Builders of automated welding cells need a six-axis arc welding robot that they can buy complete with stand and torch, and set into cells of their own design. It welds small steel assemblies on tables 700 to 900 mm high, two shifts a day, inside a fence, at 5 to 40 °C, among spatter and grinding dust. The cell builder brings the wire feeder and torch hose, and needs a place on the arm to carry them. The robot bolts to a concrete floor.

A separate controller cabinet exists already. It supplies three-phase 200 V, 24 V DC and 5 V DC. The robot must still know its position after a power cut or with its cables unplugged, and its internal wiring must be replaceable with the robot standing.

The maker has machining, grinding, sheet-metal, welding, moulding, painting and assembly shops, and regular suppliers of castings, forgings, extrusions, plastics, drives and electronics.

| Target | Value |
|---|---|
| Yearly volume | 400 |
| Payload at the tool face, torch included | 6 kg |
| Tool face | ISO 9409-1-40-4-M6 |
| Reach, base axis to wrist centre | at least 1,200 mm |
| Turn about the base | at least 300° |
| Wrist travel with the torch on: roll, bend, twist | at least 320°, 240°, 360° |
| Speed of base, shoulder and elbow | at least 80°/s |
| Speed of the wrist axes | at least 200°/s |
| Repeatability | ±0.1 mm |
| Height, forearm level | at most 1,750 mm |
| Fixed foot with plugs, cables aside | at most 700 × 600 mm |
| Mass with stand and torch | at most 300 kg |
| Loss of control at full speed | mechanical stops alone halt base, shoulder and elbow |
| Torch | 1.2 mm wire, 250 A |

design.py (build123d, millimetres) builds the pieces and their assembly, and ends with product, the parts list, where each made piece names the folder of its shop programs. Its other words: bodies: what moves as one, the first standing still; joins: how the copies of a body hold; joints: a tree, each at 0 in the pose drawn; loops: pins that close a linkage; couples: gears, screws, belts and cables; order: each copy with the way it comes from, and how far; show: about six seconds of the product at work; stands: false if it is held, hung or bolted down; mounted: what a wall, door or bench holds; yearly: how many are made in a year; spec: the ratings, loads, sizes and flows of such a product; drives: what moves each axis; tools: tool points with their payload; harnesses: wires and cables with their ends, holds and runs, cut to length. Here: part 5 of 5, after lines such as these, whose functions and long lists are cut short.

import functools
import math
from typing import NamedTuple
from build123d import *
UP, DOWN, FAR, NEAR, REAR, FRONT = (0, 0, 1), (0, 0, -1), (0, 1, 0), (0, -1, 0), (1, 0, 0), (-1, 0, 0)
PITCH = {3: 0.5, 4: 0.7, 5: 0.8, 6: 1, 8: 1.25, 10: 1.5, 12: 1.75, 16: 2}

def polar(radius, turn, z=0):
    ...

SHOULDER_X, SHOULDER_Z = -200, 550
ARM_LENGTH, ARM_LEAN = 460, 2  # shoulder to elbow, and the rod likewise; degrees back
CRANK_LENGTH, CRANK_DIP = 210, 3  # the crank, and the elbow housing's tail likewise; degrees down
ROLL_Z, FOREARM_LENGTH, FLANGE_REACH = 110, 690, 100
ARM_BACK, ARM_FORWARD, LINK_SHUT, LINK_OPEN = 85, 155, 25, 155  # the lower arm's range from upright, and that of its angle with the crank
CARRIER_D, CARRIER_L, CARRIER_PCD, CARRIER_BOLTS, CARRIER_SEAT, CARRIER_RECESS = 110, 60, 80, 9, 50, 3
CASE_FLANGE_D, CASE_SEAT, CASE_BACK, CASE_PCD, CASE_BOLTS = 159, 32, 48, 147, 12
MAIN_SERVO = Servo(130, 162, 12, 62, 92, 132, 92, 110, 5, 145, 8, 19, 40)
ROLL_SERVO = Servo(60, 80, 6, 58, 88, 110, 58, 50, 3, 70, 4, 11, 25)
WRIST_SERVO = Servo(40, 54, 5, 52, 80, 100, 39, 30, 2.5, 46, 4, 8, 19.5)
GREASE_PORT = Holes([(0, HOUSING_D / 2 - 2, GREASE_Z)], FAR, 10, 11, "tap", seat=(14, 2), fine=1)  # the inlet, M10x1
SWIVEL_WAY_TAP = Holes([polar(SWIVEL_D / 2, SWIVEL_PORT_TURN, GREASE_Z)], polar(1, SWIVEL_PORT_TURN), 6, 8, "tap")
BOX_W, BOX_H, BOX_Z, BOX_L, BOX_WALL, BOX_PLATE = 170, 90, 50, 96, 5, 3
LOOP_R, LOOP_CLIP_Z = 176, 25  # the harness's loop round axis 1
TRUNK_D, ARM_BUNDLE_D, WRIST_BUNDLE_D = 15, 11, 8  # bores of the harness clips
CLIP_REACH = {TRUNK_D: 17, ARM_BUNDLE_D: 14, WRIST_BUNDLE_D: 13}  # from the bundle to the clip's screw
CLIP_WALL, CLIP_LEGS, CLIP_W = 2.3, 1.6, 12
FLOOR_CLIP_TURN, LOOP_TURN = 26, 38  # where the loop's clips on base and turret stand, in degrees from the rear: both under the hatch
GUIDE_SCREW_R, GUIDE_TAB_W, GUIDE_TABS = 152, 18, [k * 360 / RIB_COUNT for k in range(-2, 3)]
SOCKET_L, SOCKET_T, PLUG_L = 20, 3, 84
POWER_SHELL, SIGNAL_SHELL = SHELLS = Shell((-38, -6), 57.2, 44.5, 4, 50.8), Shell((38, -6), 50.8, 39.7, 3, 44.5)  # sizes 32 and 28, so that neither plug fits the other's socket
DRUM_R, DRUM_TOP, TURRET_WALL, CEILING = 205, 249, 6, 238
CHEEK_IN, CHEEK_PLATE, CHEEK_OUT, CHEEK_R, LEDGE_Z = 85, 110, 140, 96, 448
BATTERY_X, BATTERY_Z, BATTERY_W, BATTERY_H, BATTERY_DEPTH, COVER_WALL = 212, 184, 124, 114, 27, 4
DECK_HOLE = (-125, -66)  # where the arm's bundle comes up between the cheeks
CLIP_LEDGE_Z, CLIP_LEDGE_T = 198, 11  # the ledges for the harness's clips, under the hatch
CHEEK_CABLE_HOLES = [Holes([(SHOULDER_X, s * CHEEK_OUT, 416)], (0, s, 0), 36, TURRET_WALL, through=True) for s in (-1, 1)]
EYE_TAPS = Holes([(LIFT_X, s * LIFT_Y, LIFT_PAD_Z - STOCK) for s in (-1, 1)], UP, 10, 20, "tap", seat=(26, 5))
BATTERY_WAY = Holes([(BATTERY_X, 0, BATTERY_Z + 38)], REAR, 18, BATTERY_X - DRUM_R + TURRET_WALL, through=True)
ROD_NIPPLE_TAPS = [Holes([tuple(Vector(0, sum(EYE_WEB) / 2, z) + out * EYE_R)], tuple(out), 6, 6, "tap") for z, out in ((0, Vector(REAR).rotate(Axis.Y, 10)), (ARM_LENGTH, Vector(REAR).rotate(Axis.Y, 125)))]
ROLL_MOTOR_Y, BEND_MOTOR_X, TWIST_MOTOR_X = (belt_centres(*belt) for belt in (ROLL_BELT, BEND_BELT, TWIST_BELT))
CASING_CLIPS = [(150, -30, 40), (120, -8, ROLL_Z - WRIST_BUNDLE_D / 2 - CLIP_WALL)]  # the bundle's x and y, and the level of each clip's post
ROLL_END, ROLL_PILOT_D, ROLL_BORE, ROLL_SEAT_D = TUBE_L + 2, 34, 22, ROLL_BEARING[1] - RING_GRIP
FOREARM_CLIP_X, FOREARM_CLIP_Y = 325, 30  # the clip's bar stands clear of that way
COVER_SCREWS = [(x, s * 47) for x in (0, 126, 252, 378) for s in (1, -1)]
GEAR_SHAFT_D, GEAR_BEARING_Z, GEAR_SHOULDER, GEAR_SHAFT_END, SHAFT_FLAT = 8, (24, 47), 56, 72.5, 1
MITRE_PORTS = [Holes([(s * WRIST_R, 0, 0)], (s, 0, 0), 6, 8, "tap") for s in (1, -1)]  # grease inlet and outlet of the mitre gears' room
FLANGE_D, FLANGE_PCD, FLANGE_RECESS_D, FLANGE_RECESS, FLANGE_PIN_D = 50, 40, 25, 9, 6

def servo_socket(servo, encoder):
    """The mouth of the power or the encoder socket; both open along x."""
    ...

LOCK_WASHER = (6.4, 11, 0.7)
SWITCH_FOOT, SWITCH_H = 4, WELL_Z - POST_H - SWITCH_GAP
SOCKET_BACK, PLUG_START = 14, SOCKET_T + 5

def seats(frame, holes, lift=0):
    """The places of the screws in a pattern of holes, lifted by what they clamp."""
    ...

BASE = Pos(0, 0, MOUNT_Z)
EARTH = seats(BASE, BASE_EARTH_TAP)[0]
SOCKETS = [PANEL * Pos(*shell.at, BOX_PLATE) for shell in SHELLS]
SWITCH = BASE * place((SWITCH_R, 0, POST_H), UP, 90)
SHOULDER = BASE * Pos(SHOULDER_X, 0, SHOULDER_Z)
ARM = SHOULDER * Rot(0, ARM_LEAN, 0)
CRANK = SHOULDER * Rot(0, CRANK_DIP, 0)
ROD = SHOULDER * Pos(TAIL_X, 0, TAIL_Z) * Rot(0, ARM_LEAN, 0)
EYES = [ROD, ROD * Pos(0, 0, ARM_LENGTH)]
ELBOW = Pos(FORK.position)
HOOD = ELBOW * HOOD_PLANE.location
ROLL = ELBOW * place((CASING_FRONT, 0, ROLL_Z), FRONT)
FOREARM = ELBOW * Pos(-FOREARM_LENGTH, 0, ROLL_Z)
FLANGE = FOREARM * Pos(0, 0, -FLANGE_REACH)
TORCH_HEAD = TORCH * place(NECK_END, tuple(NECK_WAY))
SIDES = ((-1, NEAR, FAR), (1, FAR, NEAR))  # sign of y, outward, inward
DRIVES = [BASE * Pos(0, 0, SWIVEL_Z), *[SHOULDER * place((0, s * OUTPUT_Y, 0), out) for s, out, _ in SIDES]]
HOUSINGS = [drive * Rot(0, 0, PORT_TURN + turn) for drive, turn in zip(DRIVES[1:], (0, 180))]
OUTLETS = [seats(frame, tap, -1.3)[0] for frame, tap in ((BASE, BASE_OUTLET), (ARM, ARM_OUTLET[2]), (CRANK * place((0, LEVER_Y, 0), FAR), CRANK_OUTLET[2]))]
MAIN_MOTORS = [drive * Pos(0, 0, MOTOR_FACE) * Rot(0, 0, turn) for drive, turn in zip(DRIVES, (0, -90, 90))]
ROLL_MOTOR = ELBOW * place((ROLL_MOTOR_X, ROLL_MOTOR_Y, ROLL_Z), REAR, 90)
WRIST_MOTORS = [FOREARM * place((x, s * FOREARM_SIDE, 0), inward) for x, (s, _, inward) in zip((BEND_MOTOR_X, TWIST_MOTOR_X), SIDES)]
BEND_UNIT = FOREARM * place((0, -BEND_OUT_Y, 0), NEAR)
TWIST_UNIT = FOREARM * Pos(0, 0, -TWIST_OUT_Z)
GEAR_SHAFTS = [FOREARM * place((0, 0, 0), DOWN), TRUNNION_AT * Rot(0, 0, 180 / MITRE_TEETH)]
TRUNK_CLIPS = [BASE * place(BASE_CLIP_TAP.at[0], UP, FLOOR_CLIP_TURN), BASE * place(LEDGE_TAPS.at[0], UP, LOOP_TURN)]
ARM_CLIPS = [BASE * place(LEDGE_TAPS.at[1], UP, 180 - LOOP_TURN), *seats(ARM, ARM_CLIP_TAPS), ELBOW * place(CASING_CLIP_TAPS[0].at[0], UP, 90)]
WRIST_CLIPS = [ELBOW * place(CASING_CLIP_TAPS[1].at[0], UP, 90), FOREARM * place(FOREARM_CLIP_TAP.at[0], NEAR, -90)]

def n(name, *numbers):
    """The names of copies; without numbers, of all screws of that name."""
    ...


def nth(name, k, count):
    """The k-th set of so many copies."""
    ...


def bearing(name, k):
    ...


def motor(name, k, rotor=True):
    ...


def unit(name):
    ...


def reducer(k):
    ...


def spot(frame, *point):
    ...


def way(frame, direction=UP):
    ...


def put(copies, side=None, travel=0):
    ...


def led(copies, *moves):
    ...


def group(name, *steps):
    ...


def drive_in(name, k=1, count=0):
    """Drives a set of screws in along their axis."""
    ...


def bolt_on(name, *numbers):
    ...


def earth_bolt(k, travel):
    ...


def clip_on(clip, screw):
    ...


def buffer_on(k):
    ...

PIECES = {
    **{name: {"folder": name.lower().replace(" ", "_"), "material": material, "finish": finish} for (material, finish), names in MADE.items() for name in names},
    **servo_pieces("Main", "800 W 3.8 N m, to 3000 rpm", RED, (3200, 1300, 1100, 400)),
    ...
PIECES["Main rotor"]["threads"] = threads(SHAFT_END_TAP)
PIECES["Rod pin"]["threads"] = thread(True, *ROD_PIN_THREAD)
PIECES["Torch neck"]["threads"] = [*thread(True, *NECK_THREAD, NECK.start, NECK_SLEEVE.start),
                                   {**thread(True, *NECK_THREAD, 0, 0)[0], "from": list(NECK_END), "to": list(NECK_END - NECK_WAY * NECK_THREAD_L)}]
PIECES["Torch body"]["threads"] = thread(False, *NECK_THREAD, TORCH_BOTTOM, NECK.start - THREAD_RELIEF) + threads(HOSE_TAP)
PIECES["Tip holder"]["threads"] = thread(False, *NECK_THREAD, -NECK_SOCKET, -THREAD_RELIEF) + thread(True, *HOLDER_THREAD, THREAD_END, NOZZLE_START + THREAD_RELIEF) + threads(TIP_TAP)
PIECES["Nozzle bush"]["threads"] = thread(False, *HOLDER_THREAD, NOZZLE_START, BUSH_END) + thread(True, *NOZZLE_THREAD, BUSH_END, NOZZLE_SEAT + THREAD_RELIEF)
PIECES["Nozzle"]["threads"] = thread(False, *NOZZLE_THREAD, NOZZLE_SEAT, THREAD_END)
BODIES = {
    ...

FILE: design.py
    "rod": ["Link rod-1", "Rod pad-1", *n("Pad screw"), *nth("Rod bearing outer ring", 1, 4), *n("Rod seal", 1, 2), *n("Rod cap", 1, 2), *n("Rod cap screw"), *n("Vent screw", 3, 4), *n("Grease nipple", 3, 4)],
    "elbow housing": ["Elbow housing-1", "Hood-1", *n("Hood screw"), "Elbow pin-1", *n("Elbow spacer", 1, 2), *n("Elbow bearing inner ring", 1, 2), "Rod pin-2", "Rod spacer-2", "Cone spacer-2", "Locknut-2",
                      *n("Rod bearing inner ring", 3, 4), "Roll unit case-1", *n("Roll unit screw"), "Roll housing-1", *n("Roll housing screw"), "Roll bearing outer ring-1", "Roll seal-1",
                      "Pivot washer-2", "Elbow nut-1", *n("Drain screw"), *nth("Bracket washer", 1, 4),
                      "Motor bracket-1", *n("Bracket screw"), *motor("Roll", 1, False), *n("Roll motor screw"), "Roll belt-1", "Arm clip-4", "Wrist clip-1", *n("Clip screw", 6, 7)],
    "forearm": ["Forearm-1", "Roll unit output-1", "Roll shaft-1", *n("Roll shaft screw"), "Liner-1", "Liner O-ring-1", "Roll bearing inner ring-1", *n("Forearm screw"), "Access plug-1", *n("Forearm cover", 1, 2),
                *n("Forearm cover screw"), *n("Motor plate", 1, 2), *n("Plate screw"), *motor("Wrist", 1, False), *motor("Wrist", 2, False), *n("Wrist motor screw"), "Bend belt-1", "Twist belt-1",
                "Bend unit case-1", *n("Bend unit screw"), "Trunnion bearing outer ring-1", "Wrist clip-2", "Clip screw-8", "Roll dowel-1", "Wrist dowel-2"],
    "wrist": ["Wrist body-1", "Bend unit output-1", *n("Wrist screw"), "Trunnion-1", "Retainer-1", *n("Trunnion screw"), "Trunnion bearing inner ring-1", *nth("Gear bearing outer ring", 1, 4),
              "Twist unit case-1", *n("Twist unit screw"), "Flange seal-1", "Wrist dowel-3", *n("Way plug", 2, 3), "Trunnion O-ring-1", "Mitre seal-1", "Seal shim-1"],
    "flange": ["Tool flange-1", "Twist unit output-1", *n("Flange screw"), "Flange dowel-1", "Torch holder-1", *n("Holder screw"), "Clamp screw-1", "Insulator-1", "Torch body-1", "Torch neck-1",
               "Tip holder-1", "Contact tip-1", "Nozzle bush-1", "Nozzle-1", "Wrist dowel-1", "Torch key-1", "Wire liner-1", "Neck sleeve-1", "Neck jacket-1"],
    **{f"{axis} rotor": [f"Main rotor-{k}", f"Reducer input-{k}", f"Input screw-{k}"] for k, axis in enumerate(("swivel", "shoulder", "elbow"), 1)},
    "roll input": ["Roll unit input-1", "Hollow pulley-1", *n("Roll pulley screw")],
    "roll rotor": ["Roll rotor-1", "Roll pulley-1", "Set screw-1"],
    "bend input": ["Bend unit input-1", "Bend pulley-1", "Set screw-2"],
    "bend rotor": ["Wrist rotor-1", "Wrist pulley-1", "Set screw-3"],
    "twist rotor": ["Wrist rotor-2", "Wrist pulley-2", "Set screw-4"],
    "cross shaft": ["Gear shaft-2", "Mitre gear-2", "Twist pulley-1", *n("Set screw", 5, 7), *n("Gear bearing inner ring", 3, 4)],
    "twist input": ["Gear shaft-1", "Mitre gear-1", "Set screw-6", "Twist unit input-1", "Generator screw-1", *n("Gear bearing inner ring", 1, 2)],
}


def hinge(name, on, moves, frame, axis, *limits):
    return {"name": name, "type": "hinge", "on": on, "moves": moves, "at": spot(frame), "axis": list(axis), **({"range": list(limits)} if limits else {})}


LINK_ANGLE = 90 - ARM_LEAN + CRANK_DIP  # between crank and lower arm as drawn; the shoulder adds the rest of the elbow's 270 degrees to the ground
JOINTS = [
    hinge("swivel", "base", "turret", DRIVES[0], UP, -170, 170),
    hinge("shoulder", "turret", "lower arm", DRIVES[1], NEAR, ARM_LEAN - ARM_BACK, ARM_LEAN + ARM_FORWARD),
    hinge("elbow", "lower arm", "elbow housing", ELBOW, FAR, LINK_SHUT - LINK_ANGLE, LINK_OPEN - LINK_ANGLE),
    hinge("roll", "elbow housing", "forearm", ROLL, FRONT, -180, 180),
    hinge("bend", "forearm", "wrist", FOREARM, FAR, 90 - 135, 90 + 135),
    hinge("twist", "wrist", "flange", TWIST_UNIT, DOWN, -200, 200),
    hinge("crank", "turret", "crank", DRIVES[2], FAR),
    hinge("rod", "crank", "rod", ROD, FAR),
    *[hinge(f"{axis} rotor", "turret", f"{axis} rotor", frame, out) for axis, frame, out in zip(("swivel", "shoulder", "elbow"), MAIN_MOTORS, (UP, NEAR, FAR))],
    hinge("roll input", "elbow housing", "roll input", ROLL, FRONT),
    hinge("roll rotor", "elbow housing", "roll rotor", ROLL_MOTOR, FRONT),
    hinge("bend input", "forearm", "bend input", BEND_UNIT, FAR),
    hinge("bend rotor", "forearm", "bend rotor", WRIST_MOTORS[0], FAR),
    hinge("twist input", "wrist", "twist input", GEAR_SHAFTS[0] * Pos(0, 0, GEAR_BEARING_Z[0]), DOWN),
    hinge("cross shaft", "wrist", "cross shaft", GEAR_SHAFTS[1] * Pos(0, 0, GEAR_BEARING_Z[0]), FAR),
    hinge("twist rotor", "forearm", "twist rotor", WRIST_MOTORS[1], FAR),
]
COUPLES = [
    *[{"follows": f"{axis} rotor", "drive": joint, "ratio": ratio, "between": [f"Reducer input-{k}", f"Reducer carrier-{k}"], "unit": True}
      for k, (axis, joint, ratio) in enumerate((("swivel", "swivel", -141), ("shoulder", "shoulder", 141), ("elbow", "crank", 141)), 1)],
    *[{"follows": f"{axis} input", "drive": axis, "ratio": ratio, "between": [f"{axis.title()} unit input-1", f"{axis.title()} unit output-1"], "unit": True} for axis, ratio in (("roll", -80), ("bend", -80), ("twist", -50))],
    {"follows": "roll rotor", "drive": "roll input", "between": ["Roll pulley-1", "Hollow pulley-1"], "belt": "Roll belt-1"},
    {"follows": "bend rotor", "drive": "bend input", "between": ["Wrist pulley-1", "Bend pulley-1"], "belt": "Bend belt-1"},
    {"follows": "cross shaft", "drive": "twist input", "ratio": -1, "between": ["Mitre gear-2", "Mitre gear-1"]},
    {"follows": "twist rotor", "drive": "cross shaft", "between": ["Wrist pulley-2", "Twist pulley-1"], "belt": "Twist belt-1"},
]
WALL_COPIES = [*n("Pedestal wall", 1, 2, 3), "Window wall-1"]
JOINS = [
    *[[wall, other, "weld"] for k, wall in enumerate(WALL_COPIES) for other in ("Pedestal floor-1", "Pedestal top-1", WALL_COPIES[k - 1])],  # MAG fillets
    # seals, bushes and dowels are sold oversize, and drawn at their nominal size
    *[[copy, seat, "press"] for seat, copies in {
        "Pedestal top-1": n("Base dowel", 1, 2),
        "Base-1": n("Box dowel", 1, 2),
        "Stop buffer-1": ["Base-1", "Stop pin-1"],
        **{f"Reducer carrier-{k}": [f"Carrier dowel-{k}"] for k in (1, 2, 3)},
        "Swivel flange-1": ["Turret dowel-1"],
        "Turret-1": [*n("Cheek grommet", 1, 2), "Deck grommet-1", "Battery grommet-1"],
        "Lower arm-1": ["Support bearing outer ring-1", *n("Elbow seal", 1, 2)],
        "Crank-1": ["Crank journal-1"],
        "Link rod-1": [*nth("Rod bearing outer ring", 1, 4), *n("Rod seal", 1, 2)],
        "Roll shaft-1": ["Liner-1", "Roll bearing inner ring-1", "Roll dowel-1", "Wrist dowel-2"],
        "Roll housing-1": ["Roll seal-1", "Roll bearing outer ring-1"],
        "Forearm-1": ["Trunnion bearing outer ring-1"],
        "Trunnion-1": ["Trunnion bearing inner ring-1", "Mitre seal-1"],
        "Gear shaft-1": n("Gear bearing inner ring", 1, 2),
        "Gear shaft-2": n("Gear bearing inner ring", 3, 4),
        "Wrist body-1": ["Flange seal-1", *n("Gear bearing outer ring", 1, 2), "Wrist dowel-3"],
        "Tool flange-1": ["Wrist dowel-1"],
        "Torch holder-1": ["Flange dowel-1", "Torch key-1"]}.items() for copy in copies],
    ["Access plug-1", "Forearm-1", "snap"],
    ["Guide floor-1", "Guide wall-1", "weld"], ["Guide shelf-1", "Guide wall-1", "weld"],  # with hot air, from below, so that the track stays smooth
    ["Rating plate-1", "Connector box-1", "glue"],
    ["Insulator-1", "Torch holder-1", "clamp"],
    ["Torch body-1", "Insulator-1", "glue"], ["Neck jacket-1", "Insulator-1", "glue"],  # epoxy for 200 C, cured in a jig that sets the keyway to the neck's bend
]


def main_motor(k, out, travel):
    """The motor gets the reducer's input gear, and goes in with it."""
    return [group(f"main motor {k}", put(motor("Main", k)), put(f"Reducer input-{k}", [-v for v in out], 35), drive_in("Input screw", k, 1)), put(f"Motor O-ring-{k}", out, travel),
            put(f"@main motor {k}", out, travel), drive_in("Main motor screw", k, 4)]


def shoulder_drive(k, side):
    """The steps that fit the reducer, housing and motor of one cheek."""
    return [group(f"reducer {k}", put(reducer(k)), put(f"Carrier dowel-{k}", [-v for v in side], 25)), put(f"@reducer {k}", side, 110), put(f"O-ring-{k}", side, 20), drive_in("Carrier screw", k, CARRIER_BOLTS),
            group(f"housing {k}", put(f"Motor housing-{k - 1}"), put(f"Grease plug-{k - 1}", way(HOUSINGS[k - 2], GREASE_PORT.out), 15)),
            put(f"@housing {k}", side, 60), drive_in("Housing screw", k - 1, CASE_BOLTS), *main_motor(k, side, 80), put(f"Outlet plug-{k}", way(OUTLETS[k - 1]), 15)]


def gear_shaft(k, inward, *more):
    return group(f"gear shaft {k}", put(f"Gear shaft-{k}"), put(bearing("Gear", 2 * k - 1), inward, 30), put(f"Mitre gear-{k}", inward, 20), put(f"Set screw-{5 + k}", way(GEAR_SHAFTS[k - 1], REAR), 10), *more)


def wrist_motor(k, out, inward):
    return [group(f"wrist motor {k}", put(f"Motor plate-{k}"), put(motor("Wrist", k), inward, 30), drive_in("Wrist motor screw", k, 2), put(f"Wrist pulley-{k}", out, 20), put(f"Set screw-{2 + k}", REAR, 10)),
            led(f"@wrist motor {k}", (0, 0, -4.5 * out[1]), (0, 110 * out[1], 0)), drive_in("Plate screw", k, 3)]


HATCH_WAYS = {"Trunk clip-1": [(0, 0, 150), (-8, -15, 0), (0, 0, 90)], "Trunk clip-2": [(0, -25, 10), (0, 0, 60)], "Arm clip-1": [(12, 15, 10), (0, 0, 60)]}
CLIPS = [*HATCH_WAYS, *n("Arm clip", 2, 3, 4), *n("Wrist clip", 1, 2)]
# A belt goes on over the open side of one pulley, and the other pulley is pushed into it; then the motor is drawn back in its slots to tension it
ORDER = [
    put("Pedestal floor-1"), *[put(wall, side, 30) for wall, side in zip(WALL_COPIES, (FRONT, NEAR, REAR, FAR))], put("Pedestal top-1", UP, 30),
    put(n("Base dowel", 1, 2), UP, 30), group("base", put("Base-1"), put("Outlet plug-1", DOWN, 15), put(n("Box dowel", 1, 2), REAR, 15)), put("@base", UP, 40), *bolt_on("Foot", 1, 2, 3, 4),
    put("Output O-ring-1", UP, 20), put("Stop buffer-1", UP, 50), put("Stop pin-1", UP, 85), put("Limit switch-1", UP, 20), put(n("Switch washer", 1, 2), UP, 15), drive_in("Switch screw"),
    group("loop guide", put("Guide wall-1"), put("Guide floor-1", DOWN, 20), put("Guide shelf-1", UP, 20)), put("@loop guide", UP, 160), put(nth("Guide washer", 1, len(GUIDE_TABS)), UP, 15), drive_in("Guide screw"),
    group("connector plate", put("Connector plate-1"), put(["Power socket-1", "Socket-1"], REAR, 30), drive_in("Power socket screw"), drive_in("Socket screw")),
    put("Connector box-1", REAR, 30), put(n("Box screw"), REAR, 110), *earth_bolt(1, 20), put("Rating plate-1", UP, 10),
    group("swivel drive", put(reducer(1)), put("O-ring-1", UP, 20), put("Swivel flange-1", UP, 40), drive_in("Case screw"), put("Grease plug-3", UP, 15),
          put("Way plug-1", SWIVEL_WAY_TAP.out, 12), put("Carrier dowel-1", DOWN, 25), put("Turret dowel-1", UP, 15)),
    group("turret", put("Turret-1"), put("@swivel drive", DOWN, 100), drive_in("Turret screw"), *buffer_on(1), *buffer_on(2),
          *[{**put(f"Eye bolt-{k}", UP, 21), "lead": PITCH[10], "at": spot(seat)} for k, seat in enumerate(seats(BASE, EYE_TAPS), 1)]),
    put("@turret", UP, 150), drive_in("Carrier screw", 1, CARRIER_BOLTS), *main_motor(1, UP, 180),
    *bolt_on("Cheek", 1, 2, 3, 4), *bolt_on("Cheek", 5, 6, 7, 8), *bolt_on("Cheek", 9, 10), *bolt_on("Rim", 1),
    put(nth("Board spacer", 1, 4), REAR, 10), put("Battery board-1", REAR, 20), drive_in("Board screw"),
    group("lower arm", put("Lower arm-1"), *buffer_on(3), *buffer_on(4), put(bearing("Support", 1), FAR, 60), put("Crank-1", way(CRANK, REAR), 160), put("Crank journal-1", FAR, 90),
          put("Elbow seal-1", NEAR, 40), put("Elbow seal-2", FAR, 40),
          *[put(copy, out, 15) for k, (_, out, _) in enumerate(SIDES, 1) for copy in (f"Grease nipple-{k}", f"Output O-ring-{k + 1}")]),
    put("@lower arm", UP, 200), *shoulder_drive(2, NEAR), *shoulder_drive(3, FAR),
    group("roll shaft", put("Roll shaft-1"), put("Roll dowel-1", REAR, 15), put("Wrist dowel-2", FRONT, 15), put("Liner-1", REAR, 30), put("Liner O-ring-1", REAR, 75)),
    group("roll reducer", put(unit("Roll")), put("Hollow pulley-1", REAR, 30), drive_in("Roll pulley screw")),
    group("roll motor", put("Motor bracket-1"), put(motor("Roll", 1), REAR, 40), drive_in("Roll motor screw"), put("Roll pulley-1", FRONT, 20), put("Set screw-1", UP, 10)),
    group("elbow housing", put("Elbow housing-1"), drive_in("Drain screw"), put("@roll reducer", FRONT, 60), drive_in("Roll unit screw"), put("@roll shaft", FRONT, 80),
          put(n("Roll shaft screw"), FRONT, 175), put("Roll housing-1", FRONT, 200), put(n("Roll housing screw"), REAR, 380), put(bearing("Roll", 1), FRONT, 50), put("Roll seal-1", FRONT, 30),
          led("Roll belt-1", (140, 0, 0), (0, 0, 100)), led("@roll motor", (16, 0, 0), (0, -18, 3), (70, 0, 8), (64, 0, 20), (0, 0, 120)), put(nth("Bracket washer", 1, 4), UP, 20), drive_in("Bracket screw")),
    put("@elbow housing", UP, 110), *[step for k, (_, out, _) in enumerate(SIDES, 1) for step in (put(f"Elbow spacer-{k}", out, 45), put(bearing("Elbow", k), out, 35))],
    put("Elbow pin-1", NEAR, 145), put("Elbow nut-1", FAR, 20),
    *[step for k, (_, out, _) in enumerate(SIDES, 1) for step in (put(f"Shim-{k}", out, 20), put(f"Elbow cap-{k}", out, 20), drive_in("Elbow cap screw", k, 4), put(f"Vent screw-{k}", out, 10))],
    group("rod", put("Link rod-1"), *[put(bearing("Rod", k), NEAR, 40) for k in (1, 3)], put(n("Cone spacer", 1, 2), FAR, 40), *[put(bearing("Rod", k), FAR, 40) for k in (2, 4)],
          put(n("Rod seal", 1, 2), FAR, 20), put(n("Rod spacer", 1, 2), FAR, 20), put("Rod pad-1", way(ROD, FRONT), 20), drive_in("Pad screw"),
          *[put(f"Grease nipple-{k}", way(ROD, tap.out), 15) for k, tap in enumerate(ROD_NIPPLE_TAPS, 3)]),
    put("@rod", NEAR, 120), put(n("Rod pin", 1, 2), NEAR, 105), put(n("Pivot washer", 1, 2), FAR, 32), put(n("Locknut", 1, 2), FAR, 28), put(n("Rod cap", 1, 2), NEAR, 20), drive_in("Rod cap screw"),
    put(n("Vent screw", 3, 4), NEAR, 10), put("Forearm-1", FRONT, 30), put(n("Forearm screw"), FRONT, 340), put("Access plug-1", FRONT, 30),
    group("wrist body", put("Wrist body-1"), *[put(f"Way plug-{k}", port.out, 12) for k, port in enumerate(MITRE_PORTS, 2)], put("Wrist dowel-3", NEAR, 25)),
    put("@wrist body", FRONT, 110), put(unit("Bend"), NEAR, 45), drive_in("Bend unit screw"), put(n("Wrist screw"), FAR, 90),
    gear_shaft(1, UP, put(bearing("Gear", 2), DOWN, 30), put("Twist unit input-1", DOWN, 20), put("Generator screw-1", REAR, 10)),
    put("@gear shaft 1", DOWN, 100), put(unit("Twist")[:2], DOWN, 50), drive_in("Twist unit screw"), put("Flange seal-1", DOWN, 20),
    group("tool flange", put("Tool flange-1"), put("Wrist dowel-1", UP, 10)), put("@tool flange", DOWN, 30), drive_in("Flange screw"),
    gear_shaft(2, NEAR), group("trunnion", put("Trunnion-1"), put(bearing("Trunnion", 1), NEAR, 40), put("Trunnion O-ring-1", NEAR, 20), put("@gear shaft 2", FAR, 60),
                               put("Mitre seal-1", FAR, 40), put("Seal shim-1", FAR, 30), put(bearing("Gear", 4), FAR, 30)),
    put("@trunnion", FAR, 60), put("Retainer-1", FAR, 25), drive_in("Trunnion screw"),
    *wrist_motor(1, NEAR, FAR), *wrist_motor(2, FAR, NEAR), put("Bend belt-1", NEAR, 20), put("Bend pulley-1", NEAR, 20), put("Set screw-2", REAR, 10),
    put("Twist belt-1", FAR, 20), put("Twist pulley-1", FAR, 20), put("Set screw-5", way(GEAR_SHAFTS[1], REAR), 6),
    put("Cheek grommet-1", NEAR, 15), put("Cheek grommet-2", FAR, 15), put("Deck grommet-1", UP, 20), put("Battery grommet-1", REAR, 20),
    *[step for screw, clip in enumerate(CLIPS, 1) for step in clip_on(clip, screw)], put("Hatch cover-1", UP, 20), drive_in("Hatch screw"),
    *earth_bolt(2, 110), put("@connector plate", REAR, 30), drive_in("Connector plate screw"),
    put("Battery cover-1", REAR, 40), drive_in("Battery cover screw"), put("Arm cover-1", NEAR, 25), drive_in("Arm cover screw"),
    put("Hood-1", way(HOOD), 100), drive_in("Hood screw"), *[step for k, (_, out, _) in enumerate(SIDES, 1) for step in (put(f"Forearm cover-{k}", out, 30), drive_in("Forearm cover screw", k, len(COVER_SCREWS)))],
    group("torch", put("Torch neck-1"), *[{**put(copy), "along": "Torch neck-1"} for copy in ("Neck sleeve-1", "Neck jacket-1")], put("Torch body-1", UP, 20), put("Insulator-1", UP, 115),
          *[put(copy, way(TORCH_HEAD), 120) for copy in ("Tip holder-1", "Contact tip-1", "Nozzle bush-1", "Nozzle-1")], {**put("Wire liner-1"), "in_place": "threaded"}),
    group("torch holder", put("Torch holder-1"), put("Flange dowel-1", UP, 20), put("Torch key-1", FAR, 20)),
    put("@torch holder", DOWN, 20), drive_in("Holder screw"), put("@torch", DOWN, 100), drive_in("Clamp screw"), put(["Power plug-1", "Plug-1"], REAR, 30),
]


# ---- Wiring
# The cabinet, which is left out, holds the supply, the six servo amplifiers, the brake relay and the stop circuit, whose contactor cuts the amplifiers.
#   200 V three-phase from the amplifiers: Power socket-1 pins 1-4 of each group of six to U, V, W and earth of the S, L, U motors (4.4 A, peak 13), R (2 A, peak 6), B and T (0.9 A, peak 2.8)
#   24 V from the brake relay: pins 5-6 of each group to that motor's brake (0.4 A on the main axes, 0.25 A in the wrist); pin 37 earths the frame
#   5 V from the amplifiers: Socket-1 pins 1-24 by six screened cables to the encoders (0.15 A each), whose serial pairs return the same way
#   frame ground from the amplifiers: Socket-1 pins 25-30 by each screen's drain wire to pin 7 of its encoder
#   24 V from the stop circuit: Socket-1 pins 36-37 through the overtravel switch (10 mA)
#   3.6 V from the battery board, fused at 100 mA: J1 to pins 5-6 of each encoder
# The B and T motors have a harness of their own, with two plugs under the hood, so that the roll belt and the forearm can be changed.
# The fuses and breakers of all other rails are in the cabinet.

def end(copy, by, frame, at=(0, 0, 0), out=UP, row=REAR, **more):
    return {"on": copy, "by": by, "at": spot(frame, *at), "out": way(frame, out), "row": way(frame, row), **more}


def clip_hold(copy, frame, bundle):
    return {"by": copy, "after": copy, "at": spot(frame, CLIP_REACH[bundle], 0, bundle / 2 + CLIP_WALL), "along": way(frame, FAR)}


def breakout(frame, at, along):
    return {"at": spot(frame, *at), "along": way(frame, Vector(along).normalized())}


def via(frame, *points):
    return [spot(frame, *point) for point in points]


def covered(cover, *run):
    return {"via": list(run), "cover": cover}


def socket_end(copy, frame):
    cups = [polar(4.6 * row, 60 * i / max(row, 1), -SOCKET_BACK) for row in (3, 2, 1, 0) for i in range(max(6 * row, 1))]
    return end(copy, "solder", frame, (0, 0, -SOCKET_BACK), DOWN, pins={str(pin): spot(frame, *cup) for pin, cup in enumerate(cups, 1)})


# Axis: its motor's name, number, place and type; wire size and amps of its phases; of its brake
MOTORS = {
    **{axis: ("Main", k, MAIN_MOTORS[k - 1], MAIN_SERVO, ("AWG20", 4.4), ("AWG24", 0.4)) for k, axis in enumerate("SLU", 1)},
    "R": ("Roll", 1, ROLL_MOTOR, ROLL_SERVO, ("AWG24", 2), ("AWG26", 0.25)),
    **{axis: ("Wrist", k, WRIST_MOTORS[k - 1], WRIST_SERVO, ("AWG24", 0.9), ("AWG26", 0.25)) for k, axis in enumerate("BT", 1)},
}
ENDS = {
    "power": socket_end("Power socket-1", SOCKETS[0]),
    "signal": socket_end("Socket-1", SOCKETS[1]),
    "earth": end("Earth bolt-2", "ring M6", EARTH, (0, 0, LOCK_WASHER[2]), FRONT, UP),
    "switch": end("Limit switch-1", "lead", SWITCH, (0, -9, SWITCH_H / 2), NEAR),
    "battery": {"board": "Battery board-1", "ref": "J1", "fitted_in_place": True},
}
WIRES = [["PE", "power.37", "earth.1", "AWG16 green-yellow PTFE"], ["OT+", "signal.36", "switch.1", "AWG24 brown PTFE", 0.01], ["OT-", "signal.37", "switch.2", "AWG24 blue PTFE", 0.01]]
ENCODER_CORES = [("5V", "red 0.14 mm2", 0.15), ("0V", "black 0.14 mm2", 0.15), ("SD+", "blue", 0.01), ("SD-", "white", 0.01)]
CABLES, WRIST_ENDS, WRIST_WIRES, WRIST_CABLES = [], {}, [], []


def connect(axis, wires, cables, source, target):
    """Wires one motor. Source and target each give the plug and the first pin for power, for the encoder, for its battery and for its screen."""
    phases, brake = MOTORS[axis][-2:]
    power = [("U", "red", *phases), ("V", "white", *phases), ("W", "black", *phases), ("PE", "green-yellow", phases[0], 0), ("BK+", "orange", *brake), ("BK-", "grey", *brake)]
    pins = lambda group, k: [f"{plug}.{first + k}" for plug, first in (source[group], target[group])]
    wires += [[f"{axis}_{net}", *pins(0, k), f"{size} {colour} PTFE", amps] for k, (net, colour, size, amps) in enumerate(power)]
    wires += [[net, *pins(2, k), f"AWG26 {colour} PTFE", 0.001] for k, (net, colour) in enumerate((("BAT+", "red"), ("BAT-", "black")))]
    cables.append({"kind": "4x0.08 screened robot cable, twisted pairs, with drain wire", "d": 3.6, "from": source[1][0], "to": target[1][0],
                   "cores": [*[[f"{axis}_{net}", str(source[1][1] + k), str(target[1][1] + k), colour, amps] for k, (net, colour, amps) in enumerate(ENCODER_CORES)],
                             ["FG", str(source[3][1]), str(target[3][1]), "bare", 0]]})


for name, plug, y in (("wrist power", "Micro-Fit 2x6", -24), ("wrist signal", "Micro-Fit 2x7", -8)):
    pair = {"by": plug, "body": "elbow housing", "at": spot(ELBOW, 194, y, ROLL_Z + 4), "row": list(UP)}
    ENDS[name] = {**pair, "out": list(REAR), "mates": f"Wrist.{name}"}
    WRIST_ENDS[name] = {**pair, "out": list(FRONT), "mates": f"Manipulator.{name}"}
for i, (axis, (name, k, frame, servo, *_)) in enumerate(MOTORS.items()):
    ends = WRIST_ENDS if servo is WRIST_SERVO else ENDS
    for encoder, (part, large, small) in enumerate((("stator", "M17 7", "Micro-Fit 2x3"), ("encoder", "M12 8", "JST PHD 2x4"))):  # no power plug fits an encoder's socket
        angled = {"exit": way(frame, DOWN)} if servo is MAIN_SERVO and (encoder or axis != "S") else {}
        ends[f"{axis} {part}"] = end(f"{name} {part}-{k}", large if servo is MAIN_SERVO else small, frame, servo_socket(servo, encoder), REAR, FAR if angled else UP, **angled)
    source = [("power", 6 * i + 1), ("signal", 4 * i + 1), ("battery", 2 * i + 1), ("signal", 25 + i)]
    target = [(f"{axis} stator", 1), (f"{axis} encoder", 1), (f"{axis} encoder", 5), (f"{axis} encoder", 7)]
    if servo is WRIST_SERVO:
        plugs = [("wrist power", 6 * k - 5), ("wrist signal", 6 * k - 5), ("wrist signal", 6 * k - 1), ("wrist signal", 12 + k)]
        connect(axis, WRIST_WIRES, WRIST_CABLES, plugs, target)
        target = plugs
    connect(axis, WIRES, CABLES, source, target)

HOLDS = {
    **{name: clip_hold(f"Trunk clip-{k}", frame, TRUNK_D) for k, (name, frame) in enumerate(zip(("floor", "ledge"), TRUNK_CLIPS), 1)},
    **{name: clip_hold(f"Arm clip-{k}", frame, ARM_BUNDLE_D) for k, (name, frame) in enumerate(zip(("drum", "arm low", "arm high", "casing"), ARM_CLIPS), 1)},
    "deck": {"by": "Deck grommet-1", "after": "Deck grommet-1", **breakout(BASE, (*DECK_HOLE, DRUM_TOP - 4), UP)},
    "box fork": breakout(BASE, (232, -8, BOX_Z - 6), FRONT),
    "switch fork": breakout(BASE, polar(LOOP_R + 2, 11, 37), polar(1, 106)),
    "turret fork": breakout(BASE, polar(LOOP_R - 4, 21, 208), polar(1, 105)),
    "side fork": breakout(BASE, polar(150, -20, 207), polar(1, 62)),
    **{f"{axis} fork": {"by": copy, "after": copy, **breakout(seats(BASE, holes)[0], (0, 0, -2), UP)} for axis, copy, holes in zip("LU", n("Cheek grommet", 1, 2), CHEEK_CABLE_HOLES)},
    "R fork": breakout(ELBOW, (236, -8, 84), UP),
    "R tie": {"by": "tape", "on": "Roll encoder-1", **breakout(ROLL_MOTOR, (ROLL_SERVO.cap / 2 + 2.5, 8, ROLL_SERVO.length - 10), UP)},
}
WRIST_HOLDS = {
    **{name: clip_hold(f"Wrist clip-{k}", frame, WRIST_BUNDLE_D) for k, (name, frame) in enumerate(zip(("roll", "forearm"), WRIST_CLIPS), 1)},
    "plug fork": breakout(ELBOW, (144, CASING_CLIPS[1][1], ROLL_Z), REAR),
    "wrist fork": breakout(FOREARM, (FOREARM_CLIP_X - 22, FOREARM_CLIP_Y - WRIST_BUNDLE_D / 2 - CLIP_WALL, -9), REAR),
}
LOOP_LOW, LOOP_HIGH, LOOP_LEG = LOOP_CLIP_Z + 10, CLIP_LEDGE_Z + 10, 105  # the levels of the loop's two legs, and the upper one's length in degrees
LOOP_BEND = (LOOP_HIGH - LOOP_LOW) / 2
LOOP = [*[polar(LOOP_R, LOOP_TURN + turn, LOOP_LOW) for turn in range(0, LOOP_LEG, 15)],
        *[polar(LOOP_R + 3, LOOP_TURN + LOOP_LEG + math.degrees(ahead / LOOP_R), LOOP_LOW + LOOP_BEND + up) for ahead, up, _ in (polar(LOOP_BEND, turn) for turn in range(-90, 91, 30))],
        *[polar(LOOP_R, LOOP_TURN + turn, LOOP_HIGH) for turn in range(LOOP_LEG - 15, 0, -15)]]
CHEEK_MIDDLE = (CHEEK_IN + CHEEK_OUT) / 2
RUNS = [
    ["power", 80, "box fork"],
    ["signal", 90, "box fork"],
    ["box fork", 80, "earth"],
    ["box fork", 80, "switch fork", 47, "floor"],
    ["switch", 130, "switch fork"],
    covered("spiral", "floor", 925, *via(BASE, *LOOP), "ledge"),
    ["ledge", 54, "turret fork"],
    covered("ties", "turret fork", 125, "side fork", 48, "drum", 315, *via(BASE, *[polar(145, turn, 210) for turn in (-70, -100, -130)]), "deck"),
    covered("sleeve", "turret fork", 90, *via(BASE, (158, 22, 200)), "S stator"),
    covered("sleeve", "turret fork", 150, *via(BASE, (140, 24, 212), (100, 16, 210)), "S encoder"),
    covered("tape", "turret fork", 115, *via(BASE, (178, 16, 218), (BATTERY_X - 8, 0, BATTERY_WAY.at[0][2])), "battery"),
    *[covered("tape", start, length, *via(BASE, *lead, (30, s * CHEEK_MIDDLE, 232), (-100, s * (CHEEK_MIDDLE - 8), 335), (SHOULDER_X + 14, s * (CHEEK_MIDDLE - 8), 406)), f"{axis} fork")
      for axis, s, start, length, lead in (("L", -1, "side fork", 470, [(100, -80, 222)]), ("U", 1, "turret fork", 535, [(152, 28, 222), (118, 36, 226), (85, 80, 224)]))],
    *[covered("sleeve", f"{axis} fork", length, f"{axis} {part}") for axis in "LU" for part, length in (("stator", 68), ("encoder", 145))],
    covered("sleeve", "deck", 670, *via(SHOULDER, (90, -69, -250), (150, -69, -235), (178, -69, -195), (140, -69, -155), (70, -69, -125), (62, -69, -70), (70, -69, 15), (35, -67, 68), (-5, -64, 100)), "arm low"),
    ["arm low", 66, "arm high"],
    covered("sleeve", "arm high", 575, *via(ARM, (-16, -52, 262), (-15, -15, 315), (10, 0, 372), (38, 0, 440)), *via(ELBOW, (65, 0, 32), (105, -18, 47)), "casing"),
    ["casing", 112, *via(ELBOW, (215, -20, 54)), "R fork"],
    ["R fork", 52, "wrist power"],
    ["R fork", 49, "wrist signal"],
    covered("sleeve", "R fork", 205, *via(ELBOW, (210, 8, 140)), "R tie", 80, "R stator"),
    covered("sleeve", "R fork", 225, *via(ELBOW, (215, 0, 145), (110, 6, 155)), "R encoder"),
]
WRIST_RUNS = [
    ["wrist power", 48, "plug fork", 24, "roll"],
    ["wrist signal", 44, "plug fork"],
    covered("braid", "roll", 500, *via(ROLL, (0, 0, -40), (0, 0, ROLL_END)), "forearm"),
    ["forearm", 22, "wrist fork"],
    ["wrist fork", 155, *via(FOREARM, (TWIST_MOTOR_X, -14, -32)), "B stator"],
    ["wrist fork", 155, *via(FOREARM, (TWIST_MOTOR_X, 24, -32)), "B encoder"],
    ["wrist fork", 80, "T stator"],
    ["wrist fork", 105, "T encoder"],
]


def cabinet_cable(k, socket, plug, name, kind, d):
    """From a plug at the base down to the floor, where it goes on to the cabinet."""
    y = SHELLS[k].at[0]
    ends = {"plug": end(socket, "M40 37", SOCKETS[k], (0, 0, PLUG_L), drawn=plug, keyed="shell size 32 for power, 28 for signals"),
            "cabinet": {"by": "open", "at": [900, y, d / 2 + 1], "out": list(FRONT)}}
    return {"name": name, "ends": ends, "runs": [["plug", 695, [505, y, 345], [595, y, 200], [715, y, 48], "cabinet"]], "cables": [{"kind": kind, "d": d, "from": "plug", "to": "cabinet"}]}


# The harness is drawn in through the connector box and laid through the hatch, with the turret swung to suit. Its split bushes and its clips are then put round it, so it can be changed with the robot standing.
HARNESSES = [
    {"name": "Manipulator", "after": "Set screw-5", "ends": ENDS, "holds": HOLDS, "runs": RUNS, "wires": WIRES, "cables": CABLES},
    {"name": "Wrist", "after": "Set screw-5", "ends": WRIST_ENDS, "holds": WRIST_HOLDS, "runs": WRIST_RUNS, "wires": WRIST_WIRES, "cables": WRIST_CABLES},
    cabinet_cable(0, "Power socket-1", "Power plug-1", "Power cable", "37x1 cable", 22),
    cabinet_cable(1, "Socket-1", "Plug-1", "Encoder cable", "36x0.25 screened cable", 19),
]

product = {
    "name": "Six-axis arc welding robot, 6 kg, with parallel link",
    "yearly": 400,
    "pieces": PIECES,
    "bodies": BODIES,
    "joins": JOINS,
    "joints": JOINTS,
    "loops": [{"between": ["rod", "elbow housing"], "at": spot(EYES[1]), "axis": list(FAR)}],
    "couples": COUPLES,
    # It works inside a fenced cell: crank, rod and the harness's slot at the elbow have no guards.
    "drives": [  # motor torque x ratio x 0.75 (0.7 for strain wave gears), or the reducer's rating if that is less; the peaks are the reducers'
        {"joint": "swivel", "by": ["Main stator-1", "Main rotor-1"], "rated": 400, "peak": 1000, "speed": 85, "brake": True},  # no faster, so that the stop pin and its buffer can halt it once the motor is off
        {"joint": "shoulder", "by": ["Main stator-2", "Main rotor-2"], "rated": 400, "peak": 1000, "speed": 90, "brake": True},
        {"joint": "elbow", "by": ["Main stator-3", "Main rotor-3"], "rated": 400, "peak": 1000, "speed": 110, "brake": True, "with": "shoulder"},
        {"joint": "roll", "by": ["Roll stator-1", "Roll rotor-1"], "rated": 34, "peak": 74, "speed": 240, "brake": True},
        {"joint": "bend", "by": ["Wrist stator-1", "Wrist rotor-1"], "rated": 22, "peak": 43, "speed": 240, "brake": True},
        {"joint": "twist", "by": ["Wrist stator-2", "Wrist rotor-2"], "rated": 11, "peak": 23, "speed": 400, "brake": True, "with": "bend"},
    ],
    "tools": [{"on": "Tool flange-1", "at": spot(FLANGE), "payload_kg": 6}],
    "harnesses": HARNESSES,
    "order": ORDER,
    "show": [
        {"move": {"swivel": 35, "shoulder": 22, "elbow": -8, "roll": 25, "bend": 25, "twist": -60}, "seconds": 1.3},
        {"move": {"swivel": 20, "shoulder": 30, "elbow": -6, "roll": 15, "bend": 35, "twist": -110}, "seconds": 0.7},
        {"move": {"swivel": -20, "shoulder": 30, "elbow": -6, "roll": -15, "bend": 35, "twist": 110}, "seconds": 2, "steady": True},
        {"move": {"swivel": -50, "shoulder": -10, "elbow": 15, "roll": -90, "bend": 110, "twist": 0}, "seconds": 1.2},
        {"move": {"swivel": 0, "shoulder": 0, "elbow": 0, "roll": 0, "bend": 0, "twist": 0}, "seconds": 1.2},
    ],
    "stands": False,
    "mounted": ["Pedestal floor-1"],  # by four M16 floor anchors, set through the ways in the top before the robot goes on
    "spec": {
        "grams": 160000 + 72000 + 1000,  # the robot, and estimates for pedestal and torch
        "volts": 200,
        "mates": [["Tool flange-1", f"PCD {FLANGE_PCD}"]],
        "loads": [{"on": "Tool flange-1", "newtons": 60, "way": list(DOWN), "at": spot(FLANGE)}],
    },
}
